**Six-axis arc-welding robot arm**

**Who it is for**
- Small fabrication shops that buy a bare arm from our catalogue and add torch, feeder and fixtures.
- Skilled welders are scarce, and parts change weekly.

**What it must do**
- Carry 10 kg at a working radius of 1,455 mm, measured at the wrist centre. The load's centre of mass lies up to 80 mm ahead of the tool face and 80 mm to the side.
- Turn at least 300° about its base, and the torch at least 500°, so that it can circle a pipe without unwinding.
- Reach 150°/s on the three main axes and 180°/s at the wrist.
- Repeat within ±0.1 mm at the tool face (ISO 9283).
- Carry a 15 kg wire feeder on the arm.
- Take 100 N of pull from the wire conduit, 150 mm out from its mounting on the turning part.
- Guide a torch cable of 38 mm without letting it swing or snag.
- Hold its pose when power fails, and restart without homing.

**Fits and limits**
- Floor pedestal 400 mm square, four M16 anchors on a 305 mm square; connections may overhang behind.
- Torch: 45 H7 pilot, six M4 and a 4 mm pin on a 66 mm circle.
- Feeder: four M6 on 138 × 28 mm.
- Our existing cabinet supplies servo drives and 24 V for brakes, through rectangular connectors of sizes 16 B and 24 B.
- 220 V, 5.8 kW of motors in all.
- At most 210 kg, for a 250 kg shop crane.

**Surroundings and safety**
- Spatter, grinding dust, two shifts. Protection IP54.
- ISO 10218-1. An overrun at full speed on a main axis must be stopped mechanically without breaking the arm.

**Business**
- 400 a year.
- Middle of the market: cost matters, but so does downtime.

**Design reasoning**

## What the weld asks of the arm

The worst load is the arm stretched level with torch and feeder. The payload's centre then lies up to √(185² + 80²) = 202 mm from the wrist centre, since the tool face is 105 mm ahead of it.

I set links of 622 mm (J2 to J3) and 640 mm (along the forearm), with the forearm's line 210 mm above J3 and J2 160 mm ahead of J1. Stretched, that gives 160 + 622 + √(640² + 210²) = 1,455.6 mm; an upper arm of 620 mm would fall 1.4 mm short.

## The cables decide the layout

| Choice | Taken | Alternative | Why it loses |
|---|---|---|---|
| Torch cable | through J4 and the wrist, bore 44 | outside the forearm | at a bend of five diameters, a 38 mm cable stands 190 mm off the wrist and catches on fixtures |
| Leads past J1 | rolling loop round a solid reducer | straight up a hollow reducer | ±170° of twist in 250 mm of height is 680°/m; J2's trunks see about 145°/m |
| J5 and J6 motors | in the forearm | behind the elbow, driving nested tubes | two tubes with 3 mm walls and 2 mm gaps add 20 mm to the 50 mm bore of J4's reducer |
| Torch axis | belts and gears | hollow reducer in the wrist | one with a 50 mm bore is 142 mm across, and the fork is 120 mm wide |

Six cables lie side by side on a tray that turns half as far as J1. A channel under it holds their bend at about 56 mm inside radius. That is only 4.3 diameters of the 13 mm trunk, because the drum is low. Moving cables usually need 7.5: find trunks rated for this bend, or raise the drum.

## Torque at full stretch

The links load J2 with about 432 N m, estimated from piece masses. The payload adds 10 × 9.81 × 1.50 = 147 N m and the feeder 15 × 9.81 × 0.67 = 99 N m.

| Axis | Static need, N m | Motor and reducer | Rated, N m |
|---|---|---|---|
| J1 | none from weight; it accelerates | 2 kW, cycloidal 141:1 | 720 (peak 1,960) |
| J2 | 678 | same | 720 |
| J3 | about 215 | 1 kW, cycloidal 81:1 | 245 |
| J4 | about 26 | 400 W, belt 28:52, strain wave 50:1 | 43 |
| J5 | about 23 | 200 W, belt 20:32, strain wave 50:1 | 33 |
| J6 | 98.1 × 0.08 = 8 | 200 W, 31.4:1 | 14 |

J2's rating is 6.4 × 141 × 0.8 = 722 N m, only 6% above an estimated load, so the pieces must be weighed before it can do without a balancer. The reducers' own bearings carry the three main joints. At J2's peak torque the upper arm bends at some 18 MPa at mid-length, where it is a closed box 57 mm thick and about 155 mm wide with 8 mm walls. The sections with cable windows, toward both ends, are weaker and still to be checked.

J4's reducer carries the rear of a hollow steel shaft and a 90 × 115 × 13 ball bearing the front. The wrist hangs between J5's reducer and a bearing that floats, so the reducer alone locates it.

## Turning a torch with a hole through it

J6 runs over two belts, a mitre pair on the J5 axis and a 14-tooth pinion on a 66-tooth hollow hub: 40/15 × 50/20 × 66/14 = 31.4. An eccentric sleeve closes the spur mesh and shims set the mitre mesh. J5's motion also turns this train, and the controller compensates.

I estimate 2 to 5 minutes of arc of play. At a torch tip 110 mm off the axis, 5 minutes is 0.16 mm when J6 reverses.

## Stopping an overrun

J1's lug bends a soft 25 mm steel pin, which is then renewed. Buffers on both sides would spare the pin but cost 64/188 rad, or 20°, of turn.

J2 and J3 run into polyurethane blocks of 44 × 26 × 32 mm, backed by cast blocks. I estimate 225 MPa in J2's rear lug. That is above the proof stress of cast A356 (165 MPa), so the upper arm is ductile iron. Its grade must still be set: 400-15 proves at 250 MPa, 500-7 at 320. The stress in J3's A356 blocks is yet to be worked out. J4 to J6 are limited by the controller alone.

## Iron inboard, aluminium outboard

At 400 a year, foundry patterns pay where die-casting tools would not. Most drawn faces of the castings get 1.2° of draft or more, fitted faces about 3 mm of stock, and hollow castings have windows that let cores out. Mass past the elbow costs J2 torque, so the castings there are aluminium.

| Pieces | Material | Process |
|---|---|---|
| Base, turret, upper arm | ductile iron | sand cast, machined |
| Elbow housing, forearm, wrist body | A356 | cored sand casting, machined |
| Covers, junction lid, connector box | A356 | sand cast, machined |
| J4 shaft, trunnion, tool flange, sleeve, wrist tube, idler seat, stop pin | C45 | turned |
| Gear hub, transfer shaft | 42CrMo4 | turned, hobbed, ground |
| Input shaft | 42CrMo4 | milled, ground |
| Made pulleys, bearing cap, guide bush | 6061-T6 | turned; pulley teeth milled |
| J6 seat and cap | 6061-T6 | milled |
| Connector, side and motor plates | S235 | laser cut |
| Guide tube | S235 | turned from tube |
| Cable clamps; type plate | DC01; 5052-H32 | laser cut, clamps bent |
| Loop tray; loop guide; trunk guide | acetal; PA6; PA12 | routed; moulded; laser sintered |
| Cable liners; battery board | CR rubber; FR4 | cut; etched |

Motors with brakes and absolute encoders, reducers, belts, mitre gears, bearings, seals and connectors are bought.

## Harness and sealing

Two trunks feed a plug block on the elbow; J1 and J2 have their own leads. The trunks turn freely in a guide at the arm's foot and are clamped near the elbow, which spreads J2's twist. The wrist's leads curl twice round the J4 shaft. Lip seals close the running gaps of the drives, elbow and wrist.

## Assembly and service

1. Fit base, connector box and cable loop; lower the turret with J1's reducer and screw its output from below.
2. Fit the J1 and J2 drives, then the upper arm.
3. Build the elbow on the bench and hang it on.
4. Screw on the bare forearm, down the empty fork.
5. Set in the wrist, then its drives and belts.

Wrist belts are reached by taking off a side cover. J1's reducer is the weak point: its output screws are reached only under the foot, so the robot must leave its pedestal.

## Against the brief

The model that follows can't be released until the buyer has answered on IP54.

| Target | Verdict |
|---|---|
| 10 kg and feeder | to be tested: J2 holds 678 of 720 N m, on estimated masses |
| Radius 1,455 mm | met: 160 + 622 + 673.6 = 1,455.6 mm |
| Base 300°, torch 500° | met: 340° and 720° |
| 150 and 180°/s | not shown: the drives are set for 169 and 220°/s, but lifting at full stretch takes 678 × 2.62/0.8 = 2.2 kW from a 2 kW motor; its curve must show 6.0 N m at 3,525 rpm, or J2 needs a balancer |
| ±0.1 mm | to be tested; J6's play is the risk, and if it shows, J6 needs truer gears, since the sleeve already closes the spur mesh to 0.01 mm at its tightest |
| Conduit, 100 N | met: a sideways pull puts 100 × 150/36 = 417 N on a pair of M10 screws, each good for 33 kN in grade 8.8; the iron upright sees about 4 MPa |
| Torch cable 38 mm | met for size: bore 44; its life in bending and twisting to be tested |
| Cables that don't snag | to be tested: the torch cable runs inside from the elbow on, but the trunks, sheathed against spatter, loop out beside J2 and J3 |
| Holds pose, no homing | a brake on every motor, battery-backed encoders; holding to be tested |
| Pedestal, torch, feeder, connectors | met: foot 345 mm square, anchors on 305; 45 H7, six M4 and pin on 66; four M6 on 138 × 28; 16 B and 24 B |
| 220 V, 5.8 kW | met: 2 + 2 + 1 + 0.4 + 0.2 + 0.2 |
| 210 kg | met on estimate: 170 kg by specification, up to 182 kg by adding the pieces |
| IP54 | to be tested for drives, box, elbow, forearm and wrist; missed by drum, column and upper arm, which hold nothing electrical but sheathed cables. Closing them takes a large seal round J1 and covers or seals on all their other openings, which the model still lacks, so a question to the buyer: may these three stay open? |
| Overrun | to be tested; inspect lugs and blocks after any crash |
| ISO 10218-1 | to be assessed together with the cabinet's stop circuit |
| Cost, downtime | not costed; times to change belts and J1's reducer to be measured |

The tight loop bend also needs a life test at two shifts a day, and so does J6's ring gear, whose flanks see about 800 × √(30/14) = 1,170 MPa at peak torque, but last only under 900. First harden its teeth and its pinion's, which see the same stress, or hold J6's peak to 14 × (900/800)² = 17.7 N m.

design.py (build123d, millimetres) builds the pieces and their assembly, and ends with product, the parts list, where each made piece names the folder of its shop programs. Its other words: bodies: what moves as one, the first standing still; joins: how the copies of a body hold; joints: a tree, each at 0 in the pose drawn; lifts_off: kept on by its weight, or free to be pulled out; couples: gears, screws, belts and cables; cables: drawn only; order: each copy with the way it comes from, and how far; show: about six seconds of the product at work; stands: false if it is held, hung or bolted down; mounted: what a wall, door or bench holds; carries: the load of its use; yearly: how many are made in a year; spec: the ratings, loads, sizes and flows of such a product; drives: what moves each axis; tools: tool points with their payload; unit: two parts of one bought reducer or screw. Part 1 of 5:

FILE: design.py
"""Six-axis hollow-wrist arc welding robot: 1,455 mm working radius, 10 kg payload."""

import math
from functools import cache
from typing import NamedTuple

from build123d import *


# ---------------------------------------------------------------- axes and pose
SHOULDER_X, SHOULDER_Z = -160, 455  # J2 from the foot of J1
UPPER_ARM, ELBOW_RISE, FOREARM, TOOL = 622, 210, 640, 105  # J2 to J3, J3 to the J4 line, on to J5, on to the tool face
LEAN, RAISE = 19, 15
J2_RANGE, J3_RANGE = (-155, 90), (-85, 100)  # from an upright upper arm and a level forearm
DRAFT, STOCK, RAW_GAP = 1.2, 3, 5  # of the sand castings; the room where a raw face sweeps past another piece
FIT = 0.03  # play of a pilot or a running shaft, taken off the shaft
EASY_FIT = 0.1  # play of a pilot that finds its place before its screws are tightened
LEAD = 0.5  # lead-in chamfer of bores and pilots
NOTCH_WIDE, NOTCH_LONG, ZERO_PIN = 4, 8, 8  # each axis is at zero where its two notches, or its two pin holes, are in line
PITCH = {3: 0.5, 4: 0.7, 5: 0.8, 6: 1, 8: 1.25, 10: 1.5, 16: 1.5, 25: 1.5}
CLEAR = {3: 3.4, 4: 4.5, 5: 5.5, 6: 6.6, 8: 9, 10: 11}
HEAD = {3: (5.5, 2.5), 4: (7, 3), 5: (8.5, 4), 6: (10, 5), 8: (13, 6), 10: (16, 8)}  # ISO 4762: head, key
X, Y, Z = Vector(1, 0, 0), Vector(0, 1, 0), Vector(0, 0, 1)
CUT, KEEP = Mode.SUBTRACT, Mode.INTERSECT


# ---------------------------------------------------------------- bought drives
class Cycloid(NamedTuple):
    """A two-stage cycloidal reducer. Lengths count from the face of its motor."""
    rear: int
    seat: int
    flange: int
    outside: int
    pilot: int
    case_circle: int
    case_screw: int
    output: int
    output_circle: int
    group: tuple  # angles of the screws in each of the output's three groups
    ratio: int


RV_LARGE = Cycloid(30, 50, 22, 189, 160, 175, 8, 140, 104, (-22, 0, 22), 141)  # J1 and J2
RV_SMALL = Cycloid(38, 56, 18, 133, 113, 123, 5, 96, 70, (-17, 17), 81)  # J3
RV_FRONT, RV_OUT, RV_SUNK, RV_HUB = 93, 100, 3, 20  # end of the case, output face, depth of its pilot, plate behind it
RV_CORD, RV_FACE_RING, RV_SLEEVE, RV_GEAR = 3, 40, 35, (6.5, 42, 54)  # O-rings; input gear: sleeve, and its start, end and tip
SERVO, SERVO_PILOT, SERVO_CIRCLE, SERVO_FLANGE, SERVO_SHAFT = 130, 110, 145, 12, (22, 35)  # 130 frame: 130/110/145
SERVO_BODY, SERVO_END, FINNED_END = 145, 190, 220
POWER_SOCKET, ENCODER_SOCKET, CAP_PLUG = (SERVO / 2 + 6, -112), (50, -168), 22  # out from the axis, along it
MINI, MINI_PILOT, MINI_CIRCLE, MINI_FLANGE, MINI_SHAFT, MINI_END = 60, 50, 70, 8, (11, 30), 96  # 60 frame: 60/50/70
J4_MOTOR_SHAFT, J4_MOTOR_END = (14, 30), 112  # the 400 W motor of that frame is longer
MINI_SOCKETS = {"mini": -11, "signal": 11}  # power and encoder
PILOT_DEPTH, SEAL, SEAL_WALL, GREASE_ROOM = 6, (RV_SLEEVE, 50, 7), 16, 120  # the wall between a large motor and its reducer

# ---------------------------------------------------------------- base
FOOT, FOOT_TOP, FOOT_CORNER, FOOT_PAD, FOOT_RELIEF = 345, 28, 18, 70, 6
ANCHOR_SQUARE, ANCHOR_HOLE, ANCHOR_FACE = 305, 18, 31  # four M16 anchors
DOWEL, DOWELS = 8, [(92, -156), (-92, 156)]
DRUM, DRUM_TOP, DRUM_WALL, DRUM_FLOOR = 327, 175, 9, FOOT_TOP
DRUM_LIP, LIP_TOP, LIP_GAP = 314, 182, 1  # a labyrinth with the turret's rim
DUCT_END, DUCT_WIDE, DUCT_TOP, DUCT_WALL = 215, 230, 122, 9
J1_FACE = 250  # the J1 motor stands here
PEDESTAL, PEDESTAL_ROOM = 160, 134
DRAIN_AT, DRAIN_BOSS, HOSE_WAY = (186, 66), 20, (10, 40, 56)  # grease outlet of J1 in the side of the duct; arch in the pedestal
J1_RANGE = (-170, 170)
J1_STOP, STOP_PIN = (188, 0), (25, 100)  # a soft steel pin: an overrun at full speed bends it, and it is then renewed
STOP_BOSS, STOP_BOSS_TOP, STOP_FLOOR = 44, DUCT_TOP + 10, 6  # it stands in a lintel that spans the duct
BOX_END, BOX_WIDE, BOX_LOW, BOX_TOP, BOX_WALL, BOX_CORNER = 297, 280, 10, 168, 5, 10
BOX_FLOOR, BOX_WINDOW, BOND = DUCT_END + 8, (112, 36), (52, 70)
BOX_Z, DUCT_Z = (BOX_LOW + BOX_TOP) / 2, (FOOT_RELIEF + DUCT_TOP) / 2
ENTRY_AT, ENTRY, ENTRY_HOLES, ENTRY_PITCH = (-46, DUCT_Z), (147, 42, 14), (130, 32), 18  # split cable entry frame, cut-out 24 B
PANEL = 5
HAN = {"16 B": (-95, 113, 103, 82), "24 B": (-22, 140, 130, 108)}  # rectangular connectors: y, flange, hole spacing, cut-out
HAN_PINS = {"16 B": 32, "24 B": 46}
HAN_WIDE, HAN_HOLES, HAN_CUT, HAN_HIGH, HAN_FLANGE = 43, 32, 35, 29, 4
BATTERY, BATTERY_CUT, BATTERY_HOLES = (98, 52), (24, 48), 62
PORTS, PORT, USER_PORT, EARTH = [(92, 132), (92, 108)], 12.5, ((34, 54), 25), (64, 54)
TAG, TAG_SIZE, TAG_HOLES, RIVET = (50, 102), (56, 59, 0.5), (48, 51), (2, 4)
BOARD_AT, BOARD, BOARD_HOLES, BOARD_X = (40, 132), (70, 40, 1.6), (62, 32), BOX_FLOOR + 8
BOARD_PLUGS, BOARD_HOLE = (22, -22), 3.2  # from the cell, and to the encoders

# ---------------------------------------------------------------- turret
DISC, DISC_LOW, DISC_KNEE, DECK, DECK_TOP, DECK_WALL = 330, 178, 198, 312, 234, 10
J1_BOSS, J1_PAD, FILL_RADIUS = 196, 136, 74  # the grease plugs stand beside the motors
DECK_RIBS, RIB_WIDE, RIB_LOW = (-42, 44), 12, 204  # under the walls of the column
SHOULDER, SHOULDER_NEAR, RECESS, COLUMN_REAR, COLUMN_WALL = 192, -48, 174, -70, 9
COVER_TOP, COVER_SKIRT, COVER_WALL = 268, 197, 4.5
COLUMN = [(-197, COVER_SKIRT, 9), (COLUMN_REAR, COVER_SKIRT, 9), (COLUMN_REAR, SHOULDER_Z + 10, 9), (-252, SHOULDER_Z + 10, 9), (-243, 300, 160), (-199, 216, 20)]
LUG, LUG_EYE, LUG_HALF = [(-215, 524), (-68, 470), (-72, 603, 22)], [(-140, 549, 4), (-86, 520, 4), (-88, 577, 8)], 8
STOP_LUG = (-201, -174, DISC_LOW - STOCK, 14)  # under the shoulder: x from, x to, underside as poured, half its width
UPRIGHT, UPRIGHT_Y = [(-52, 226), (47, 226), (47, 328), (31, 344), (-52, 344, 6)], (-120, -137)
SIDE_PLATE, SIDE_THICK = [(-38, 240, 2), (49, 240, 2), (49, 329, 2), (32, 346, 2), (-38, 346, 2)], 8
SIDE_HOLES = [(x, z) for x in (-13, 23) for z in (263, 318)]
CABLE_SLOT = (122, 44, -18, 16)  # through the deck: radius, width and angles
ZERO_BOSS, ZERO_REACH = [(-10, DISC_LOW - STOCK), (10, DISC_LOW - STOCK), (10, 198, 3), (-10, 198, 3)], 170  # on the rim, for the notch of J1
RIM_PAD, RIM_PAD_LOW = 76, 194  # the flat on the rim under the side plate: width, lower edge
ZERO_RADIUS, ZERO_BLOCK = 106, 22  # pin holes of J2, in a block on the shoulder and in the arm
STOP_WALL = (24, 266)  # the column's wall under the stop blocks: thickness, and the height where that starts
COVER = [(74, -106, 23), (148, -88, 4), (206, -86, 6), (233, 0, 220), (204, 92, 6), (148, 98, 10), (128, 146, 30), (88, 187, 30), (-62, 187, 10), (-62, 74, 8), (74, 74, 24)]
HOOD = [(-62, 240), (10, 240), (10, 280, 8), (-62, 310, 8)]  # it clears the upper arm at the end of the rear buffer's stroke
COVER_BOSSES = [(100, -78), (100, 100), (-47, 100)]
HOOD_GLANDS, HOOD_Z, HOOD_GROMMET = (-42, -6), 250.5, (-18, 103, 283)
GLAND_WALL = 6  # a pad inside the cover gives the glands four turns of thread

# ---------------------------------------------------------------- upper arm, from J2
ARM_NEAR, ARM_FAR, ARM_WALL, ARM_EDGE = 108, 165, 8, 14
ARM_HUBS, ARM_BOWS, ARM_BOSSES = (96, 77), (630, 980), (172, 128)  # radii at J2 and J3; of the front and rear edges; seats for the reducers
ARM_WINDOWS = [[(0, 0, 72), (45, 165, 42)], [(0, UPPER_ARM, 55), (42, 470, 38)]]
ARM_RAMP = (150, 198, 6)  # the step above the lower hub: from, to, height
ARM_CLAMPS, ARM_CLAMP_Y = [(47, 150), (38, 488)], 124  # seats of the trunks' guide and of their clamp

# ---------------------------------------------------------------- elbow, from J3
J3_PLATE, J3_PLATE_THICK, J3_HOUSING = 156, 16, 150
FEEDER_TOP, FEEDER_PADS, FEEDER_HOLES = 90, [(-88, -52), (22, 86)], (12, 40)  # seats for a wire feeder
NECK_HALF, NECK_WALL = 38, 7
NECK = [(-252, 162), (-78, -56, 6), (-72, -56), (-72, 78), (-100, 104, 30), (-100, 162)]
NECK_PORT, NECK_BOSS = (-141, 80), 50
ZERO_TAB = 40  # height of the tab for the pin hole of J3
BARREL, BARREL_FRONT, BARREL_ROOM = 156, -262, 142
CASE, CASE_FRONT, CASE_REAR, CASE_FLOOR, CASE_HALF, CASE_END, CASE_RIM = 168, -104, -75, -88, 46, -177, 8
BELT_COVER_REAR, BELT_COVER_WALL, BUSH = -45, 5, (66, 62, 52)  # collar, spigot, mouth
J4_MOTOR_Y, J4_LEAD_X, J4_NOTCH_ANGLE = -123, -221, -45
PARTITION, PARTITION_BORE, PARTITION_ENDS = (-208, -203), 103, (44, -24)  # a rib in the barrel keeps the J4 leads from the wrist's curl: its faces, its ends in y and z
TOP_RIBS, RIB_TOP, RIB_NEAR = [(-196, -180), (-128, -112)], ELBOW_RISE + 86, -42
JUNCTION = [(-228, 126, 24), (-108, 126, 24), (-108, 299, 24), (-228, 299, 46)]
JUNCTION_ROOM = [(x, z, 10) for x, z in ((-200, 132), (-136, 132), (-114, 154), (-114, 271), (-136, 293), (-186, 293), (-222, 257), (-222, 154))]  # its corners take the screws
JUNCTION_FACE, LID_TOP, USER_X = 148, 165, -111.5
LID_HOLES = [(-215, 139), (-121, 139), (-121, 286), (-208, 279)]
LID_GLANDS, USER_PORTS, USER_Y = [(-186, 157), (-150, 157)], (184, 210, 236), 124
BLOCK_AT, BLOCK_SIZE, BLOCK_PITCH, BLOCK_PLUG = (-168, 220), (64, 46, 40), (16, 20), 10  # plug block; plugs for the leads above, for the trunks below
BLOCK_Y, BLOCK_SUNK, BLOCK_HOLES, LEDGE = 108, 8, 86, (36, 20)  # it lies on two ledges: half their gap, their width
WEB, WEB_Y, WEB_HOLE = (-186, -150, 254), (56, 64), (-168, 273)  # holds the wrist's leads where they start to curl
SW4, SW4_SEAT, SW4_FLANGE, SW4_BODY, SW4_OUT, SW4_SHAFT, SW4_RATIO = 142, -112, 22, 118, -136, (60, 50, -58), 50  # strain wave reducer, size 32 with a large bore
SW4_PILOT, SW4_CAM = 72, 88
J4_BEARING, J4_BEARING_X, J4_SEAL = (90, 115, 13), -238, (90, 115, 9)
J4_NECK, J4_HUB, J4_REAR_FLANGE, J4_SHOULDER = 52, (62, -160), 10, (96, -233)  # the spool
J4_WAY, ROOT_WAY = (34.5, 16, 77, 103), (35.5, 17, 77, 103)  # slots that pass a motor's plug: radius, width, angles
TUBE, TUBE_ENDS, TUBE_SEAL = (48, 2), (-156, -47), (48, 58, 4)


# ---------------------------------------------------------------- end stops of J2 and J3
class Lug(NamedTuple):
    """A lug on the upper arm. It lies between two radii, and its faces lie beside the radius at its angle."""
    centre: tuple
    angle: int
    radii: tuple
    faces: tuple
    tip: int


class Stop(NamedTuple):
    """A lug runs into a buffer, which a cast block backs."""
    lug: Lug
    turn: int  # of the lug against the block, at the end of the range
    radius: int  # of the buffer's middle
    y: int
    upright: bool  # the buffer's long side lies along the axis
    block: tuple  # its radii
    thick: int


FRONT_LUG = Lug((0, 0), 92, (135, 177), (-32, 0), 74)
REAR_LUG, J3_LUG = Lug((0, 0), -33, (102, 128), (0, 52), 57), Lug((0, UPPER_ARM), -90, (77, 121), (-13, 13), 57)  # the first stands on an ear of the hub
BUFFER, BUFFER_FLOOR, BUFFER_HOLES = (44, 26, 32), 8, 22
J3_STOP_RADIUS, STOP_PAST, PLINTH, LUG_HOLE = 90, 1, 2, 6.6  # degrees past the range; a block's foot is this much wider
J2_STOPS = [Stop(FRONT_LUG, -J2_RANGE[0], 156, 85, False, (134, 184), 38), Stop(REAR_LUG, -J2_RANGE[1], 112, 76, True, (104, 130), 54)]  # forward and rear
J3_STOPS = [Stop(J3_LUG, turn, J3_STOP_RADIUS, 70, False, (80, 123), 26) for turn in J3_RANGE]  # folded and raised

# ---------------------------------------------------------------- forearm, from the foot of the J4 line
FORE_REAR, FORE_RING, RING, ROOT_SEAT, ROOT_WALL = -270, -264, 152, -267, -284
FORE = [(-FOREARM, 5, 62), (-385, -122, -125), (FORE_REAR - 14, -12, 14), (FORE_REAR - 55, 62, 55), (-650, 22, 52)]  # circles of its outline
FORE_HALF, FORE_WALL, SLOT_HALF, SLOT_END, SLOT_CORNER = 95, 7, 60, -443, 48
POCKET_FLOOR, PAD_Y, SIDE_TOP, SIDE_WALL = 66, 68, 113, 4  # the raw inside of a cover stands 4 off the pulleys
TUNNEL, TUNNEL_TOP, BAY_FLOOR, COWL = 58, 23, 28, [(-272, -77), (-392, -6)]
COWL_LIP = (-402, 105, 55)  # centre and half axes of the blunt edge of the cowl
SIDE_SCREWS = [(-630, 69, 98), (-515, 84, 98), (-405, 98, 98), (-318, 108, 82), (-278, 23, 0), (-292, -14, -112), (-410, 9, -78), (-514, -17, -76), (-606, -41, -76), (-689, -21, -152)]  # x, z, and the way each notch opens
SIDE_BOSS, NOTCH, NOTCH_Y = 13, 9, 107
PRONG_PLUG, PLUG_BOSS = (-468, -74, 96), 28  # on top of the near prong, over the J6 belts
J5_MOTOR, J6_MOTOR, IDLER = (-400, 60), (-332, 68), (-490, 32)
SERVICE, SERVICE_HOLE = {1: (-328, 66), -1: (-404, 58)}, (44, 52, 12)  # hand holes to the motors' plugs
SW5, SW5_FLANGE, SW5_BODY, SW5_OUTPUT, SW5_OUT, SW5_RATIO = 90, 10, 76, 70, 34, 50  # strain wave reducer, size 20
PLATE, PLATE_THICK = [(-48, -31, 6), (30, -31, 6), (47, -11, 6), (47, 11, 6), (30, 31, 6), (-48, 31, 6)], 5  # motor plate
J4_PLATE = [(-48, -35, 6), (47, -35, 19), (47, 35, 19), (-48, 35, 6)]  # shuts the window of the belt case wherever it is slid
PLATE_SLOTS, SLIDE, MOTOR_WINDOW, WASHER = [(-41, -22), (-41, 22), (40, 0)], 4, (66, 62, 7), 0.8
IDLER_SEAT, IDLER_SLOTS = 88, 75
CAP, CAP_PILOT, CAP_CIRCLE, CAP_THICK = 92, 70, 82, 6  # near bearing cap

# ---------------------------------------------------------------- belts, HTD 5M
BELT_PITCH, BELT_WIDE, BELT_WIDER, BELT_BACK = 5, 9, 12, 1.7
GROOVE, GROOVE_DEEP, GROOVE_TIP = 3.05, 2.1, 0.5  # as wide as the belt's tooth, so without play; the tips are rounded for its root fillets
J4_TEETH, J5_TEETH, J6_TEETH, J6_SECOND_TEETH = (28, 52), (20, 32), (15, 40), (20, 50)
PULLEY_START, PULLEY_FACE, PULLEY_LONG, PULLEY_WALL = 10, 11, 20, 4.5
DRIVE_KEYS, DRIVE_KEY_LONG = {11: (4, 2.5, 1.8), 14: (5, 3, 2.3)}, 16  # DIN 6885 keys of the bought pulleys, by shaft: width, depths in shaft and hub
BELT_Y = {"J5": 86, "J6 first": 80, "J6 second": 91}

# ---------------------------------------------------------------- wrist, from J5
WRIST, WRIST_REAR, WRIST_FRONT, WRIST_RECESS = 116, -56, -80, (110, -76.6)
LOBE, LOBE_REAR, HEAD_FLATS = 8, -67, (28, 24)  # a lobe round each corner screw; half the flats beside the lobes, and behind them
SEAT_FRONT, CAP_REAR, CAP_FRONT, CORNER_SCREW = -90.8, -91, -102, 44  # the cap stands off the seat, and so clamps the bearing's outer ring
CUP, CUP_ROOM, CUP_INNER, CHEEK_INNER, CHEEK_HALF, CHEEK_END = 112, 98, 25, 22, 20, 25
BORE, HUB, GEAR_ROOM = 44, 60, (72, -61)  # clear bore for the torch cable, from the elbow to the flange
HUB_COLLAR, WRIST_TUBE_SEAT = (62, -62), 47  # the hub's rear seal runs on a fixed tube
CROSS_ROLLER, TOOL_FLANGE, TOOL_PILOT, TOOL_CIRCLE, TOOL_PIN, HUB_CIRCLE, J6_SEAL = (60, 90, 13), 75, 45, 66, 4, 53, (75, 85, 7)
SPUR, SPUR_TEETH, SPUR_SHIFTS, RING_GEAR, PINION = 1, (14, 66), (0.3, -0.3), (-66, -80), (-64, -76.4)
BACKLASH, MITRE_BACKLASH = 0.02, 0.01  # off each gear; the eccentric sleeve then closes the spur mesh to 0.01 at its tightest
TRANSFER_Y = -SPUR * sum(SPUR_TEETH) / 2
MITRE, MITRE_TEETH, MITRE_FACE, MITRE_TIP, MITRE_BACK, MITRE_HUB = 1.5, 18, 6.4, 28, 23, 22  # bought mitre gears
SHIM = (10, 16, 1)  # DIN 988, packed behind each mitre gear to set the mesh
MITRE_SEAT, MITRE_NOSE = MITRE_BACK + SHIM[2], 8.5  # from the apex to the bearing, and to the shaft's end
SMALL_BEARING, IDLER_BEARING, TRUNNION_BEARING, J5_SEAL = (10, 26, 8), (10, 22, 6), (30, 42, 7), (55, 63, 5)  # 6000, 6900 and 6806
SLEEVE, SLEEVE_ROOM, SLEEVE_END, ECCENTRIC = 30, 18, GEAR_ROOM[1], 0.3
SLEEVE_PIN, SLEEVE_PIN_X, SLEEVE_FLAT, SLEEVE_SCREW_X, SLEEVE_SCREW_PITCH = (4, 35), -37, (12, 8), -47, 14
TRUNNION_PILOT, TRUNNION_FLANGE, TRUNNION_CIRCLE, TRUNNION_Y = 32, J5_SEAL[0], 41, (55, 58, 66, 74, 89)
INPUT_END, SW5_END, SHAFT_FLAT = 105, 103, 0.8
SMALL_KEY, KEY_SEAT, KEY_WAY, KEY_LONG = 3, 1.8, 1.4, 14  # DIN 6885 key 3 x 3: depths in shaft and hub
SMALL_SHAFT, HUB_SEAT = SMALL_BEARING[0] - 0.01, HUB - 0.01  # ground, a push fit in their bearings
SMALL_SEAT = SMALL_BEARING[1] - 0.01  # a light press on the outer rings
J4_SEAT = J4_BEARING[1] + 0.15  # this outer ring finds the reducer's axis, and retaining compound then fixes it there
CAP_FLOAT = 0.3  # play of the bearing cap's pilot: the cap centres on its bearing before its screws are tightened
WRIST_DATUM, WRIST_DATUM_CIRCLE = 5, 83  # two reamed holes, from which the later set-ups find the J5 axis
TRUNNION_JOURNAL, J4_JOURNAL = TRUNNION_BEARING[0] + 0.01, J4_BEARING[0] + 0.01  # k5
TRUNNION_SEAT = TRUNNION_BEARING[1] + 0.02  # G6: this outer ring floats, and the reducer alone locates the wrist
IDLER_BORE = IDLER_BEARING[1] + 0.03  # room for retaining compound
SEAT_PILOT, CAP_EDGE, SHOULDER_BORE = WRIST_FRONT + 3, 1.5, 82  # the last lies before and behind the outer ring

# ---------------------------------------------------------------- harness
TRUNK, LEADS, MINI_LEADS, CORES = (13, 11), (9, 6), (6, 5), 5  # power and encoder cables; a bundle of their loose cores
CLAMP, CLAMP_HOLES, CLAMP_WIDE, CLAMP_THICK = (61, 16), 48, 30, 2
CLAMP_HIGH, BASE_CLAMP_HIGH, CLAMP_SQUEEZE = 17, 39, 1.5  # the rooms under the clamps; their liners stand this much higher
CLAMP_SIDES, CLAMP_ROWS, LINER, SLIT = (-6.5, 7.5), (9, 22.5, 33.5), 12, 0.4  # power and encoder; trunks, J1 leads, J2 leads; a liner's thickness and slits
LOOP_RADIUS, CLAMP_ANGLES = 119, (-50, 70)  # the rolling loop round J1, and its clamps on base and turret
LOOP_TURN, LOOP_BEND, LOOP_CHANNEL, LOOP_LANES = -195, 57, 13.5, (88, 144)  # where the loop turns back; inner radius and height of its channel; the cables lie side by side between these radii
TRAY_SEAT, TRAY_PLAY, TRAY_LOW, TRAY_FLOOR, TRAY_RIM = 150, 0.6, 145, 155, 164  # the tray turns on a step of the pedestal
GUIDE_WALL, GUIDE_SHELL, GUIDE_DRAFT, GUIDE_ANGLES = 3, 4, 0.7, (120, 230)  # the guide's web, and the two shells that stand on it
GUIDE_FLANGE, GUIDE_HOLES = (34, 3), [(116, 9), (116, 27)]  # it hangs under the tray by a flange: length, thickness at the screws
TRUNK_GUIDE, TRUNK_PLAY, TRUNK_SIDES, TRUNK_OUT = 22, 2, (-8.5, 9.5), (275, 262)  # height and slots of the guide in the upper arm; how far the trunks loop out at J2 and J3
GLAND = (25, 30, 13.4)  # thread, hexagon, bore
GROMMET, LARGE_GROMMET = (24, 30, 7), (34, 40, 7)  # hole, rim, depth; each hole passes a plug of its leads
LEAD_WAYS, MINI_WAYS, WEB_PITCH, SQUEEZE = (4, -5), (3.5, -3.5), 8, 0.8  # holes of a grommet from its middle, and its oversize
WAY_ANGLES = (96.25, 108.75, 71.25, 83.75)  # the wrist's leads in the liner of the J4 shaft
CLIP_BORES, CLIP_BAND, CLIP_TAB, CLIP_RADIUS, CLIP_ANGLES = (28, sum(LEADS)), 1.5, 6.5, 116.5, (-35, 100)  # P-clips under the deck: for all six cables, and for the J2 leads
CLIP_WAYS, BUNDLE = (-3, 4.5), [(-5.8, 7.5), (-6.6, -3.5), (4.3, 1.8), (2, 10.6), (3.6, -8.7), (9.9, -4.6)]  # where the cables lie in the second, and in the first
HOSE, PLUG_THREAD = 8, (10, 1)  # grease hose; taper plugs and hose fittings


# ================================================================ sketches and features
def spot(axis, u, v, h):
    """The point (u, v) of a sketch across an axis, at h along it."""
    return Vector({"x": (h, u, v), "y": (u, h, v), "z": (u, v, h)}[axis])


def polar(radius, angle, centre=(0, 0)):
    return centre[0] + radius * math.cos(math.radians(angle)), centre[1] + radius * math.sin(math.radians(angle))


def circle_of(diameter, count, start=0, centre=(0, 0)):
    return [polar(diameter / 2, start + 360 * k / count, centre) for k in range(count)]


def corners(wide, high, radius=0, centre=(0, 0)):
    return [(centre[0] + a * wide / 2, centre[1] + b * high / 2, radius) for a, b in ((-1, -1), (1, -1), (1, 1), (-1, 1))]


def span(u0, u1, v0, v1, radius=0):
    return corners(abs(u1 - u0), abs(v1 - v0), radius, ((u0 + u1) / 2, (v0 + v1) / 2))


def chained(turns):
    """The face whose outline runs through arcs (start, middle, end) and corners (point,), joined by lines."""
    edges = []
    for turn, after in zip(turns, turns[1:] + turns[:1]):
        if len(turn) == 3:
            edges.append(Edge.make_three_point_arc(*turn))
        if (turn[-1] - after[0]).length > 1e-6:
            edges.append(Edge.make_line(turn[-1], after[0]))
    return Face(Wire(edges))


def outline(points, inset=0):
    """A sketch through corners (u, v) or (u, v, radius), counter-clockwise if it is to be inset."""
    turns = []
    for before, here, after in zip(points[-1:] + points[:-1], points, points[1:] + points[:1]):
        p = Vector(*here[:2])
        a, b = (Vector(*before[:2]) - p).normalized(), (Vector(*after[:2]) - p).normalized()
        half, middle, convex = math.acos(a.dot(b)) / 2, (a + b).normalized(), math.copysign(1, b.cross(a).Z)
        p += middle * (convex * inset / math.sin(half))
        r = max(here[2] - convex * inset, 1) if len(here) > 2 and here[2] else 0
        turns.append((p + a * (r / math.tan(half)), p + middle * (r / math.sin(half) - r), p + b * (r / math.tan(half))) if r else (p,))
    return chained(turns)


def wrapped(circles, inset=0):
    """A sketch that runs counter-clockwise round circles (u, v, radius) like a belt; a negative radius is a hollow."""
    ways = [math.degrees(math.atan2(b[1] - a[1], b[0] - a[0]) - math.acos((a[2] - b[2]) / math.dist(a[:2], b[:2]))) for a, b in zip(circles, circles[1:] + circles[:1])]
    turns = []
    for (u, v, r), start, end in zip(circles, ways[-1:] + ways[:-1], ways):
        sweep = (end - start) % 360 if r > 0 else -((start - end) % 360)
        turns.append(tuple(Vector(*polar(r - inset, start + sweep * t, (u, v))) for t in (0, 0.5, 1)))
    return chained(turns)


def disc(diameter, centre=(0, 0)):
    return Face(Wire.make_circle(diameter / 2, Plane((*centre, 0))))


def slot(a, b, wide):
    return wrapped([(*a, wide / 2), (*b, wide / 2)])


def arc_slot(radius, wide, start, end):
    """A round-ended slot along a circle, between two angles."""
    ends = [tuple(Vector(*polar(wide / 2, a + t + turn, polar(radius, a))) for t in (0, 90, 180)) for a, turn in ((end, 0), (start, 180))]
    arcs = [tuple(Vector(*polar(radius + side * wide / 2, a)) for a in (start, (start + end) / 2, end)[::side]) for side in (1, -1)]
    return chained([arcs[0], ends[0], arcs[1], ends[1]])


def notch_at(radius, angle, centre=(0, 0)):
    """The ends of a zero notch in a round face, from the air inward."""
    return polar(radius + NOTCH_WIDE, angle, centre), polar(radius, angle, centre)


def across(axis, h):
    return {"x": Plane.YZ.offset(h), "y": Plane.XZ.offset(-h), "z": Plane.XY.offset(h)}[axis]


def drawn(sketch, axis, start, end, draft=0.0, edge=0):
    """A sketch drawn out along an axis; it narrows by the draft, and its far edge is rounded."""
    plane, flat, high = across(axis, start), sketch if sketch.normal_at().Z > 0 else -sketch, Z * abs(end - start)
    solid = Solid.extrude_taper(flat, high, draft) if draft else Solid.extrude(flat, high)
    if edge:
        solid = solid.fillet(edge, max(solid.faces(), key=lambda face: abs(face.bounding_box().center().Z)).edges())
    return plane * (solid if solid.bounding_box().center().Z * plane.z_dir.dot(spot(axis, 0, 0, end - start)) > 0 else solid.mirror(Plane.XY))


def prism(sketch, axis, start, end, draft=0.0, edge=0, mode=Mode.ADD):
    if draft or edge:
        add(drawn(sketch, axis, start, end, draft, edge), mode=mode)
    else:
        extrude(across(axis, start) * sketch, abs(end - start), dir=spot(axis, 0, 0, end - start).normalized(), mode=mode)


def parted(sketch, axis, low, high, parting=0, edge=0, draft=DRAFT):
    """A sketch drawn out both ways from a parting plane, with draft."""
    return drawn(sketch, axis, parting, low, draft, edge).fuse(drawn(sketch, axis, parting, high, draft, edge))


def half_section(profile, axis, centre):
    """The sketch of a profile (diameter, h) or (diameter, h, radius), beside its axis."""
    along, out = spot(axis, 0, 0, 1), spot(axis, 1, 0, 0)
    return Plane(spot(axis, *centre, 0), x_dir=out, z_dir=out.cross(along)) * outline([(p[0] / 2, *p[1:]) for p in profile])


def spun(profile, axis="z", centre=(0, 0), mode=Mode.ADD):
    revolve(half_section(profile, axis, centre), Axis(spot(axis, *centre, 0), spot(axis, 0, 0, 1)), mode=mode)


def turned(profile, axis="z", centre=(0, 0)):
    return Solid.revolve(half_section(profile, axis, centre), 360, Axis(spot(axis, *centre, 0), spot(axis, 0, 0, 1)))


def rod(diameter, axis, start, end, centre=(0, 0), mode=Mode.ADD):
    prism(disc(diameter, centre), axis, start, end, mode=mode)


def zero_notch(ends, axis, start, end):
    prism(slot(*ends, NOTCH_WIDE), axis, start, end, mode=CUT)


def blend(builder, radius, where=lambda edge: True):
    """Cast fillets round the feature that was added last."""
    fillet(builder.edges(Select.NEW).filter_by(where), radius)


def seat(diameter, axis, mouth, floor, centre=(0, 0)):
    """A bore with a lead-in at its mouth."""
    way = math.copysign(1, floor - mouth)
    spun([(0, mouth), (diameter + 2 * LEAD, mouth), (diameter, mouth + way * LEAD), (diameter, floor), (0, floor)], axis, centre, CUT)


def boss(diameter, axis, start, end, centre, edge=0, mode=Mode.ADD):
    """A cast round with draft."""
    spun([(0, start), (diameter, start), (diameter - 2 * abs(end - start) * math.tan(math.radians(1.5 * DRAFT)), end, edge), (0, end)], axis, centre, mode)


# ================================================================ holes and screws
class Drill(NamedTuple):
    """A hole: where it starts, its way, the drill and how deep its full diameter goes; the tap and its depth."""
    at: Vector
    way: Vector
    d: float
    depth: float
    tap: int = 0
    tap_depth: float = 0
    flat: bool = False
    fine: float = 0
    reamed: bool = False

    @property
    def pitch(self):
        return self.fine or PITCH[self.tap]

    def solid(self):
        mouth = [(self.tap, 0), (self.tap, self.tap_depth), (self.d, self.tap_depth)] if self.tap else [(self.d, 0)]
        profile = list(dict.fromkeys([(0, 0), *mouth, (self.d, self.depth), (0, self.depth + (0 if self.flat else 0.3 * self.d))]))
        return Plane(self.at, z_dir=self.way) * turned(profile)


def tapped(at, way, size, deep, through=False):
    pitch = PITCH[size]
    return Drill(Vector(at), way, round(size - pitch + 0.01, 1), deep + (0.5 if through else 3 * pitch), size, deep + (0.4 if through else 0))


def drill(holes):
    add([hole.solid() for hole in holes], mode=CUT)


class Screws(NamedTuple):
    """Socket screws of one joint: the seats of their heads, the way they point, and what they clamp."""
    size: int
    length: int
    seats: list
    way: Vector
    grip: float
    through: float = 0  # the wall that is tapped right through

    def clear(self, skip=0, above=0, deep=None):
        return [Drill(p + self.way * (skip - above), self.way, CLEAR[self.size], (deep or self.grip - skip) + above + 0.5) for p in self.seats]

    def from_below(self, above=0):
        return [Drill(p + self.way * self.grip, -self.way, CLEAR[self.size], self.grip + above + 0.5) for p in self.seats]

    def sunk(self, deep, d=None):
        return [Drill(p - self.way * deep, self.way, d or HEAD[self.size][0] + 1.5, deep, flat=True) for p in self.seats]

    def tapped(self):
        deep = self.through or math.ceil(self.length - self.grip + 2 * PITCH[self.size])
        return [tapped(p + self.way * self.grip, self.way, self.size, deep, bool(self.through)) for p in self.seats]

    def places(self, lift=0):
        return [Plane(p - self.way * lift, z_dir=-self.way).location for p in self.seats]

    def moved(self, place):
        return self._replace(seats=[(place * Pos(p)).position for p in self.seats], way=(place * Pos(self.way)).position - place.position)


def spots(axis, points, h):
    return [spot(axis, *p[:2], h) for p in points]


def facing(origin, way, x_dir):
    return Plane(origin, x_dir=x_dir, z_dir=way).location


def threads(holes):
    """Tapped holes of a bought part, for the product's list."""
    return [{"male": False, "d": h.tap, "pitch": h.pitch, "from": list(h.at), "to": list(h.at + h.way * h.tap_depth)} for h in holes]


# the frames of the links
SHOULDER_AT = (SHOULDER_X, SHOULDER_Z)
AT_J2 = Pos(SHOULDER_X, 0, SHOULDER_Z) * Rot(0, LEAN, 0)
AT_J3 = AT_J2 * Pos(0, 0, UPPER_ARM) * Rot(0, RAISE - LEAN, 0)
AT_J4 = AT_J3 * Pos(0, 0, ELBOW_RISE)
AT_J5 = AT_J4 * Pos(-FOREARM, 0, 0)
J4_LINE, WRIST_AT = (0, ELBOW_RISE), (-FOREARM, 0)

# the three large drives: z runs from the motor's face to the output, x to the motor's sockets
J1_DRIVE = facing((0, 0, J1_FACE), -Z, Y)
J2_DRIVE = facing((SHOULDER_X, 0, SHOULDER_Z), Y, -X)
J3_DRIVE = facing((0, 0, 0), Y, -Z)
ARM_SEATS = [facing((0, 0, 0), Y, Z), facing((0, 0, UPPER_ARM), Y, -Z)]  # the outputs, on the upper arm
SERVO_SCREWS = Screws(8, 25, spots("z", circle_of(SERVO_CIRCLE, 4, 45), -SERVO_FLANGE), Z, SERVO_FLANGE)
SEAL_WASHER = (6.7, 11, 1)
GEAR_SCREW = Screws(6, 30, [Z * (RV_GEAR[2] + SEAL_WASHER[2])], -Z, RV_GEAR[2] + SEAL_WASHER[2] - SERVO_SHAFT[1])


def case_screws(rv):
    return Screws(rv.case_screw, 35 if rv is RV_LARGE else 30, spots("z", circle_of(rv.case_circle, 16, 11.25), rv.seat + rv.flange), -Z, rv.flange)


def output_screws(rv):
    return Screws(10, 35, spots("z", [polar(rv.output_circle / 2, a + b) for a in (0, 120, 240) for b in rv.group], RV_OUT + RV_HUB), -Z, RV_HUB)


# the three small drives: z runs along the shaft, -x toward the driven pulley
J4_DRIVE = facing((CASE_FLOOR, J4_MOTOR_Y, ELBOW_RISE), X, -Y)
J5_DRIVE = facing(spot("y", *J5_MOTOR, PAD_Y), Y, X)
J6_DRIVE = facing(spot("y", *J6_MOTOR, -PAD_Y), -Y, X)
IDLER_PLACE = facing(spot("y", *IDLER, -PAD_Y), -Y, X)
MINI_SCREWS = Screws(4, 12, spots("z", circle_of(MINI_CIRCLE, 4, 45), -MINI_FLANGE), Z, MINI_FLANGE, PLATE_THICK)
PLATE_SCREWS = Screws(4, 12, spots("z", PLATE_SLOTS, PLATE_THICK + WASHER), -Z, PLATE_THICK + WASHER)
PRONG = PAD_Y - SLOT_HALF
IDLER_SCREWS = PLATE_SCREWS._replace(seats=spots("z", circle_of(IDLER_SLOTS, 3, 0), PLATE_THICK + WASHER), through=PRONG)

def sector(centre, angle, radii, faces):
    """The corners of a lug or a stop block."""
    return [(*polar(r, angle + math.degrees(math.asin(t / r)), centre), 3) for r, t in zip((*radii, *radii[::-1]), sorted(2 * faces))]


def lug_middle(lug):
    radius = sum(lug.radii) / 2
    return polar(radius, lug.angle + math.degrees(sum(lug.faces) / 2 / radius), lug.centre)


def meeting(stop):
    """The lug's angle as it meets the buffer, the way it comes, and how far the block's face lies beside that radius."""
    way = 1 if stop.turn > 0 else -1
    return stop.lug.angle + stop.turn + way * STOP_PAST, way, stop.lug.faces[way > 0] + way * BUFFER[2]


def stop_block(stop, centre, foot):
    """It stands on a plinth that runs in to the reducer's housing."""
    angle, way, face = meeting(stop)
    points = sector(centre, angle, stop.block, (face, face + way * stop.thick))
    prism(outline([(*centre, 3), *(points[1:] if way > 0 else points[:3])], -PLINTH), "y", 0, foot, DRAFT)
    prism(outline(points), "y", foot, stop.y + BUFFER[not stop.upright] / 2, DRAFT)


def buffer_seat(stop, centre, foot):
    """On the block's face, which leans by the draft as the lug's face does."""
    angle, way, face = meeting(stop)
    out, on, lean = spot("y", *polar(1, angle), 0), spot("y", *polar(way, angle + 90), 0), math.tan(math.radians(DRAFT))
    return facing(spot("y", *centre, stop.y) + out * stop.radius + on * (abs(face) + (stop.y - foot) * lean), Y * lean - on, out) * Rot(0, 0, 90 * stop.upright)


J2_PLINTH, J3_PLINTH = (SHOULDER_AT, RV_LARGE.seat - 2), ((0, 0), RV_SMALL.seat - 5)
J2_STOP_SEATS, J3_STOP_SEATS = ([buffer_seat(stop, *plinth) for stop in stops] for stops, plinth in ((J2_STOPS, J2_PLINTH), (J3_STOPS, J3_PLINTH)))
STOP_SCREW = Screws(5, 16, spots("z", circle_of(BUFFER_HOLES, 2), BUFFER_FLOOR), -Z, BUFFER_FLOOR)  # they only hold the buffer in place, below its stroke

# base and turret
BOX_SCREWS = Screws(8, 20, spots("x", corners(DUCT_WIDE - 36, 76, 0, (0, DUCT_Z)), BOX_FLOOR), -X, BOX_FLOOR - DUCT_END)
PANEL_SCREWS = Screws(5, 16, spots("x", corners(BOX_WIDE - 18, BOX_TOP - BOX_LOW - 18, 0, (0, BOX_Z)), BOX_END + PANEL), -X, PANEL)
HAN_SCREWS = {k: Screws(4, 8, spots("x", corners(HAN_HOLES, holes, 0, (y, BOX_Z)), BOX_END + PANEL + HAN_FLANGE), -X, HAN_FLANGE, PANEL) for k, (y, _, holes, _) in HAN.items()}
BATTERY_SCREWS = Screws(3, 6, spots("x", [(BATTERY[0], BATTERY[1] + s * BATTERY_HOLES / 2) for s in (-1, 1)], BOX_END + PANEL + 2), -X, 2, PANEL)
EARTH_SCREW = Screws(5, 6, [spot("x", *EARTH, BOX_END - 1)], X, 1, PANEL)
BOND_SCREW = Screws(5, 10, [spot("x", *BOND, BOARD_X + 1)], -X, 1)
ENTRY_SCREWS = Screws(4, 20, spots("x", corners(*ENTRY_HOLES, 0, ENTRY_AT), BOX_FLOOR + ENTRY[2]), -X, ENTRY[2])
BOARD_SCREWS = Screws(3, 8, spots("x", corners(*BOARD_HOLES, 0, BOARD_AT), BOARD_X + BOARD[2]), -X, BOARD[2])
SIDE_PLATE_SCREWS = Screws(10, 20, spots("y", SIDE_HOLES, UPRIGHT_Y[1] - SIDE_THICK), Y, SIDE_THICK, UPRIGHT_Y[0] - UPRIGHT_Y[1])
COVER_SCREWS = Screws(6, 35, spots("z", COVER_BOSSES, DECK_TOP + 26), -Z, 26, DECK_WALL + 3)
STOP_PIN_FOOT, STOP_SHANK = COVER_SKIRT - RAW_GAP - STOP_PIN[1], STOP_PIN[0] - 0.05  # it slides in, and a set screw behind the box keeps it
PIN_SCREW_Z = (STOP_PIN_FOOT + STOP_BOSS_TOP) / 2
CLAMP_SCREWS = Screws(5, 10, spots("z", circle_of(CLAMP_HOLES, 2), CLAMP_THICK), -Z, CLAMP_THICK)
BASE_CLAMP, DECK_CLAMP = (facing(spot("z", *polar(LOOP_RADIUS, a), z), Z, Vector(*polar(1, a))) for a, z in zip(CLAMP_ANGLES, (DRUM_FLOOR, DECK_TOP)))
CLIP_PLACES = [facing(spot("z", *polar(CLIP_RADIUS, a), DECK_TOP - DECK_WALL), -Z, Vector(*polar(1, a))) for a in CLIP_ANGLES]
CLIP_SCREWS = [Screws(5, 10, [Vector(bore / 2 + CLIP_TAB, 0, 2)], -Z, 2, DECK_WALL) for bore in CLIP_BORES]
LOOP_SCREWS = Screws(5, 12, spots("z", GUIDE_HOLES, TRAY_LOW - GUIDE_FLANGE[1]), Z, GUIDE_FLANGE[1], TRAY_FLOOR - TRAY_LOW)
TRUNK_GUIDE_SCREWS = Screws(5, 30, spots("z", circle_of(CLAMP_HOLES, 2), TRUNK_GUIDE), -Z, TRUNK_GUIDE)
ARM_CLAMP_PLACES = [facing(spot("y", *p, ARM_CLAMP_Y), Y, X) for p in ARM_CLAMPS]

# elbow
SW4_SCREWS = Screws(5, 35, spots("x", circle_of(SW4 - 10, 12, 15, J4_LINE), SW4_SEAT + SW4_FLANGE), -X, SW4_FLANGE)
J4_OUT_SCREWS = Screws(5, 20, spots("x", circle_of(106, 12, 15), SW4_OUT - J4_REAR_FLANGE), X, J4_REAR_FLANGE)
CASE_HOLES = [*(polar(CASE / 2 - 6, a, J4_LINE) for a in (-105, -35, 35, 105)), *((-142, ELBOW_RISE + s * (CASE_HALF - 6)) for s in (-1, 1))]
BELT_COVER_SCREWS = Screws(4, 20, spots("x", CASE_HOLES, CASE_REAR + 12), -X, 12)
LID_SCREWS = Screws(4, 16, spots("y", LID_HOLES, JUNCTION_FACE + 8), -Y, 8)
BLOCK_SCREWS = Screws(3, 12, spots("y", circle_of(BLOCK_HOLES, 2, 0, BLOCK_AT), BLOCK_Y + 4), -Y, 4)
TUBE_SCREW_X = TUBE_ENDS[0] + 4

# forearm and wrist
ROOT_SCREWS = Screws(6, 30, spots("x", [polar(35, -90 + 39 * k) for k in range(-3, 4)], ROOT_WALL), X, ROOT_SEAT - ROOT_WALL)
COVER_SIDE_SCREWS = {s: Screws(4, 20, spots("y", SIDE_SCREWS, s * NOTCH_Y), Y * -s, NOTCH_Y - FORE_HALF) for s in (-1, 1)}
SW5_SCREWS = Screws(3, 16, spots("y", circle_of(SW5 - 7, 12, 15, WRIST_AT), PAD_Y + SW5_FLANGE), -Y, SW5_FLANGE, PRONG)
J5_OUT_SCREWS = Screws(4, 16, spots("y", [polar(30, 22.5 + 45 * k) for k in range(-3, 3)], CUP_INNER + 1), Y, SW5_OUT - CUP_INNER - 1)
CAP_SCREWS = Screws(4, 12, spots("y", circle_of(CAP_CIRCLE, 4, 45, WRIST_AT), -PAD_Y - CAP_THICK), Y, CAP_THICK, PRONG)
TRUNNION_SCREWS = Screws(4, 12, spots("y", circle_of(TRUNNION_CIRCLE, 3), 4 - TRUNNION_Y[2]), Y, TRUNNION_Y[2] - TRUNNION_Y[1] - 4)
J6_CAP_SCREWS = Screws(5, 30, spots("x", corners(2 * CORNER_SCREW, 2 * CORNER_SCREW), CAP_FRONT + 4), X, WRIST_FRONT - CAP_FRONT - 4, LOBE_REAR - WRIST_FRONT)
ROLLER_FRONT = WRIST_FRONT - CROSS_ROLLER[2]
HUB_END = ROLLER_FRONT - 1.8
FLANGE_SCREWS = Screws(3, 12, spots("x", circle_of(HUB_CIRCLE, 6, 30), -TOOL + 4), X, HUB_END + TOOL - 4)

# ================================================================ castings: skin and room as poured, then the machined piece
def drive_seats(rv, axis, face, way, centre, lead=True):
    """The bores between a large motor and its reducer: motor pilot, lip seal, reducer pilot."""
    at = lambda h: face + way * h
    if lead:
        seat(SERVO_PILOT, axis, at(0), at(PILOT_DEPTH), centre)
    else:  # beside the column no chamfer mill reaches, and the motor's own chamfer leads it in
        rod(SERVO_PILOT, axis, at(0), at(PILOT_DEPTH), centre, CUT)
    seat(SEAL[1], axis, at(PILOT_DEPTH), at(PILOT_DEPTH + SEAL[2]), centre)
    rod(SEAL[1] - 8, axis, at(0), at(SEAL_WALL + 1), centre, CUT)
    seat(rv.pilot, axis, at(rv.seat), at(rv.rear - 2), centre)


def drive_holes(rv, place):
    return SERVO_SCREWS.moved(place).tapped() + case_screws(rv).moved(place).tapped()


def grease_hole(at, way, deep, thread=12):
    """Tapped for a taper plug, and drilled on into the grease room."""
    size, pitch = PLUG_THREAD
    return Drill(Vector(at), way, size - pitch, deep, size, thread, fine=pitch)


PEDESTAL_TOP = J1_FACE - RV_OUT
J1_DRAIN = grease_hole(Z * (PEDESTAL_TOP - RV_HUB - STOCK), Z, RV_HUB + STOCK + 1)
DUCT_SIDE = DUCT_WIDE / 2 - 1
J1_OUTLET = grease_hole(spot("y", *DRAIN_AT, DUCT_SIDE), -Y, DRAIN_BOSS + 0.5, DRAIN_BOSS + 0.4)
DRUM_NOTCH, TURRET_NOTCH = notch_at((DRUM - 6) / 2, -90), notch_at(ZERO_REACH, -90)


@cache
def base_skin():
    with BuildPart() as skin:
        prism(outline(corners(FOOT, FOOT, FOOT_CORNER)), "z", FOOT_RELIEF, FOOT_TOP, DRAFT, edge=4)
        for x, y, _ in corners(FOOT - FOOT_PAD, FOOT - FOOT_PAD):
            prism(outline(corners(FOOT_PAD, FOOT_PAD, FOOT_CORNER, (x, y))), "z", FOOT_RELIEF, -STOCK, DRAFT)
        spun([(0, FOOT_TOP - 1), (DRUM + 8, FOOT_TOP - 1), (DRUM + 8, FOOT_TOP), (DRUM - 1, FOOT_TOP, 4), (DRUM - 7, LIP_TOP + STOCK), (0, LIP_TOP + STOCK)])
        prism(outline(span(60, DUCT_END + STOCK + 2, -DUCT_WIDE / 2, DUCT_WIDE / 2, 6)), "z", FOOT_RELIEF, DUCT_TOP, DRAFT, edge=3)
        blend(skin, 3, lambda edge: edge.center().Z > FOOT_RELIEF + 1)
        boss(STOP_BOSS, "z", DUCT_TOP - 1, STOP_BOSS_TOP, J1_STOP, 2)
        blend(skin, 2)
    return skin.part


def pedestal_room():
    under = PEDESTAL_TOP - RV_HUB - STOCK
    return turned([(0, -20), (PEDESTAL_ROOM + 2, -20), (PEDESTAL_ROOM + 7, FOOT_RELIEF), (PEDESTAL_ROOM, under, 3), (0, under)])


@cache
def base_room():
    """The ring round the pedestal, where the harness rolls, and the duct to the connector box."""
    top, inside = LIP_TOP + STOCK, DRUM - 2 * DRUM_WALL
    with BuildPart() as room:
        spun([(0, top + 25), (0, PEDESTAL_TOP + RV_SUNK + STOCK), (PEDESTAL, PEDESTAL_TOP + RV_SUNK + STOCK), (PEDESTAL + 5, DRUM_FLOOR, 5), (inside, DRUM_FLOOR, 5), (inside - 7, top), (inside - 10, top + 25)])
        wide, low, high, notch = DUCT_WIDE / 2 - DUCT_WALL - 2, DRUM_FLOOR + 2, STOP_PIN_FOOT - STOP_FLOOR, 22
        way = [(-wide + notch, low, 5), (wide - notch, low, 5), (wide - notch, low + notch - 2, 8), (wide, low + notch - 2, 5), (wide, high, 5)]
        prism(outline(way + [(-u, v, r) for u, v, r in way[:1:-1]]), "x", 104, DUCT_END + 20)
        prism(outline(corners(26, 26, 8, DRAIN_AT)), "y", DUCT_SIDE, DUCT_SIDE - DRAIN_BOSS, 3, mode=CUT)
        add(drawn(outline(span(*HOSE_WAY[:2], DRUM_FLOOR, HOSE_WAY[2], 8)), "x", 50, 95) - pedestal_room())
    return room.part


def base_holes():
    anchors = spots("z", corners(ANCHOR_SQUARE, ANCHOR_SQUARE), FOOT_TOP)
    return {"anchor": [Drill(p, -Z, ANCHOR_HOLE, FOOT_TOP + STOCK + 1) for p in anchors] + [Drill(p, -Z, ANCHOR_FACE, 1.5, flat=True) for p in anchors],
            "dowels": [Drill(p, -Z, DOWEL, FOOT_TOP) for p in spots("z", DOWELS, FOOT_TOP)],
            "pedestal": output_screws(RV_LARGE).moved(J1_DRIVE).from_below(), "seats": output_screws(RV_LARGE).moved(J1_DRIVE).sunk(STOCK + 1, 18), "drain": [J1_DRAIN, J1_OUTLET],
            "duct": BOX_SCREWS.tapped() + [tapped((DUCT_END, J1_STOP[1], PIN_SCREW_Z), -X, 5, DUCT_END - J1_STOP[0] - STOP_PIN[0] / 2, True)],
            "clamp": [h._replace(depth=DRUM_FLOOR - FOOT_RELIEF + 1) for h in CLAMP_SCREWS.moved(BASE_CLAMP).tapped()]}


def make_base():
    with BuildPart() as part:
        add(base_skin())
        add([base_room(), pedestal_room()], mode=CUT)
        split(bisect_by=Plane.XY)
        split(bisect_by=Plane.XY.offset(LIP_TOP), keep=Keep.BOTTOM)
        prism(disc(DRUM) - disc(DRUM_LIP), "z", DRUM_TOP, LIP_TOP, mode=CUT)
        zero_notch(DRUM_NOTCH, "z", DRUM_TOP, DRUM_TOP - NOTCH_LONG)
        split(bisect_by=Plane.YZ.offset(DUCT_END), keep=Keep.BOTTOM)
        rod(PEDESTAL + 10, "z", PEDESTAL_TOP + RV_SUNK, DRUM_TOP, mode=CUT)
        seat(RV_LARGE.output, "z", PEDESTAL_TOP + RV_SUNK, PEDESTAL_TOP)
        prism(disc(PEDESTAL + 10) - disc(TRAY_SEAT), "z", TRAY_LOW, DRUM_TOP, mode=CUT)
        seat(STOP_PIN[0], "z", STOP_BOSS_TOP, STOP_PIN_FOOT, J1_STOP)
        drill(sum(base_holes().values(), []))
    return part.part


def box_outline(inset=0):
    return outline(corners(BOX_WIDE, BOX_TOP - BOX_LOW, BOX_CORNER, (0, BOX_Z)), inset)


BOX_POSTS = [(9, (p.Y, p.Z)) for p in BOARD_SCREWS.seats] + [(14, BOND)]  # for the board and the earth lug


def box_skin():
    return drawn(box_outline(), "x", BOX_END + STOCK, DUCT_END - STOCK, DRAFT)


@cache
def box_room():
    with BuildPart() as room:
        prism(box_outline(BOX_WALL), "x", BOX_END + STOCK, BOX_FLOOR, 1.5 * DRAFT, edge=3)
        for p in PANEL_SCREWS.seats:
            prism(outline(corners(26, 26, 7, (p.Y + math.copysign(6, p.Y), p.Z + math.copysign(6, p.Z - BOX_Z)))), "x", BOX_FLOOR - 1, BOX_END + STOCK + 1, DRAFT, mode=CUT)
        for d, centre in BOX_POSTS:
            boss(d, "x", BOX_FLOOR - 1, BOARD_X + 2, centre, mode=CUT)
        prism(outline(corners(*BOX_WINDOW, 6, ENTRY_AT)), "x", BOX_FLOOR + 1, DUCT_END - STOCK, 3)
    return room.part


def box_holes():
    return {"rear": PANEL_SCREWS.tapped() + BOARD_SCREWS.tapped() + BOND_SCREW.tapped(),
            "front": BOX_SCREWS.from_below() + [tapped((DUCT_END, p.Y, p.Z), X, ENTRY_SCREWS.size, BOX_FLOOR - DUCT_END, True) for p in ENTRY_SCREWS.seats]}


def make_connector_box():
    with BuildPart() as part:
        add(box_skin())
        add(box_room(), mode=CUT)
        split(bisect_by=Plane.YZ.offset(DUCT_END))
        split(bisect_by=Plane.YZ.offset(BOX_END), keep=Keep.BOTTOM)
        for d, centre in BOX_POSTS:
            rod(d + 1, "x", BOARD_X, BOARD_X + 3, centre, CUT)
        drill(sum(box_holes().values(), []))
    return part.part


J1_SEAT = J1_FACE - RV_LARGE.seat
SHOULDER_FAR = RV_LARGE.seat + STOCK
J2_ZERO, REBATE_TOP = (SHOULDER_X, SHOULDER_Z + ZERO_RADIUS), LIP_TOP + DISC_LOW - DRUM_TOP


@cache
def turret_skin():
    with BuildPart() as skin:
        spun([(0, DISC_LOW - STOCK), (DISC, DISC_LOW - STOCK), (DISC, DISC_KNEE, 30), (DECK, DECK_TOP, 3), (0, DECK_TOP)])
        prism(outline(corners(J1_PAD, J1_PAD, 14)), "z", DECK_TOP - 1, J1_FACE + STOCK, 3)
        add(parted(outline(COLUMN), "y", SHOULDER_NEAR + 1, RV_LARGE.seat - 1, edge=6))
        blend(skin, 5)
        spun([(0, SHOULDER_NEAR), (SHOULDER - 2, SHOULDER_NEAR, 3), (SHOULDER + 0.5, 0), (SHOULDER - 2, SHOULDER_FAR), (0, SHOULDER_FAR)], "y", SHOULDER_AT)
        blend(skin, 4)
        add(parted(outline(LUG), "y", -LUG_HALF, LUG_HALF, edge=3, draft=3))
        eye = outline(LUG_EYE)
        add((drawn(eye, "y", -LUG_HALF, 0, 3) + drawn(eye, "y", LUG_HALF, 0, 3)) - turned([(0, -20), (SHOULDER + 3, -20), (SHOULDER + 8, 0), (SHOULDER + 3, 20), (0, 20)], "y", SHOULDER_AT), mode=CUT)
        add(parted(outline(span(*STOP_LUG[:2], STOP_LUG[2], DISC_KNEE + 8, 3)), "y", -STOP_LUG[3], STOP_LUG[3]))
        add(parted(outline(span(STOP_LUG[1] - 4, -150, DISC_LOW + 6, DISC_KNEE + 6)), "y", -STOP_LUG[3] + 2, STOP_LUG[3] - 2))
        with BuildPart(mode=Mode.PRIVATE) as upright:
            prism(outline(UPRIGHT), "y", UPRIGHT_Y[0], UPRIGHT_Y[1] - STOCK, DRAFT)
        add(upright.part)
        for stop in J2_STOPS:
            stop_block(stop, *J2_PLINTH)
        with BuildPart(mode=Mode.PRIVATE) as pad:
            prism(outline(span(-RIM_PAD / 2, RIM_PAD / 2, RIM_PAD_LOW, DECK_TOP + 2, 3)), "y", UPRIGHT_Y[1], -ZERO_REACH, DRAFT)
            prism(outline([(0, RIM_PAD_LOW), (0, DECK_TOP + 3), (-DECK / 2 - 1, DECK_TOP + 3), (-DISC / 2 - 2, RIM_PAD_LOW)]), "x", -RIM_PAD, RIM_PAD, mode=KEEP)
        add(pad.part)
        prism(outline(ZERO_BOSS), "y", 14 - DISC / 2, -ZERO_REACH, DRAFT)
        prism(outline(corners(ZERO_BLOCK, 2 * ZERO_BLOCK, 4, (SHOULDER_X, J2_ZERO[1] - ZERO_BLOCK / 2))), "y", 0, RV_LARGE.seat, DRAFT)
        spun([(0, SHOULDER_NEAR - 1), (RECESS + 3, SHOULDER_NEAR - 1), (RECESS, -STOCK, 1.5), (0, -STOCK)], "y", SHOULDER_AT, CUT)
        spun(grease_room(RV_LARGE, 0, 1), "y", SHOULDER_AT, CUT)
    return skin.part


def grease_room(rv, face, way):
    """The reducer's seat as poured, with stock, and the room for grease behind it."""
    room, pilot = min(GREASE_ROOM, rv.pilot - 16), rv.pilot - 2 * STOCK
    return [(d, face + way * h, *r) for d, h, *r in [(0, SEAL_WALL), (room - 2, SEAL_WALL, 4), (room, rv.rear - 2 + STOCK), (pilot - 2, rv.rear - 2 + STOCK), (pilot, rv.seat + STOCK + 1), (0, rv.seat + STOCK + 1)]]


@cache
def deck_room():
    """Under the deck, and the cable way up through it."""
    under, rim = DECK_TOP - DECK_WALL, DISC - 2 * DECK_WALL - 6
    with BuildPart() as room:
        spun([(0, DISC_LOW - 25), (rim, DISC_LOW - 25), (rim, DISC_KNEE), (rim - 12, under, 5), (J1_BOSS + 2, under, 5), (J1_BOSS, J1_SEAT - STOCK), (0, J1_SEAT - STOCK)])
        for y in DECK_RIBS:
            prism(outline(span(y - RIB_WIDE / 2, y + RIB_WIDE / 2, RIB_LOW, DECK_TOP, 4)), "x", -DISC / 2, -J1_BOSS / 2 + 20, mode=CUT)
        spun(grease_room(RV_LARGE, J1_FACE, -1))
        prism(arc_slot(*CABLE_SLOT), "z", under - 8, DECK_TOP + 1)
    return room.part


@cache
def column_room():
    """Up the column, and out under the J2 motor."""
    front = [(x + COLUMN_WALL + 2, z, 60) for x, z, *_ in COLUMN[4:5]]
    with BuildPart() as room:
        prism(outline([(-143, 205), (-104, 205), (-104, DECK_TOP + 4, 5), (COLUMN_REAR - COLUMN_WALL, DECK_TOP + 4, 5), (COLUMN_REAR - COLUMN_WALL, 420), (-240, 420), *front, (-196, 230, 8), (-143, 230, 5)]),
              "y", SHOULDER_NEAR + COLUMN_WALL + 1, RV_LARGE.seat - COLUMN_WALL - 1)
        rod(SHOULDER, "y", SHOULDER_NEAR, SHOULDER_FAR, SHOULDER_AT, CUT)
        prism(outline(span(COLUMN[3][0], COLUMN_REAR, STOP_WALL[1], SHOULDER_Z)), "y", SHOULDER_FAR, RV_LARGE.seat - STOP_WALL[0], 3, mode=CUT)
        prism(outline(span(SHOULDER_X - 24, SHOULDER_X + 24, SHOULDER_NEAR + COLUMN_WALL + 3, -8, 8)), "z", SHOULDER_Z - SHOULDER / 2 - 12, SHOULDER_Z - RECESS / 2 + 12)
    return room.part


J1_FILL = grease_hole((0, -FILL_RADIUS, DECK_TOP + 3), -Z, 16, 15.9)
J2_FILL = grease_hole((SHOULDER_X, 0, SHOULDER_Z + FILL_RADIUS), Y, RV_LARGE.rear)
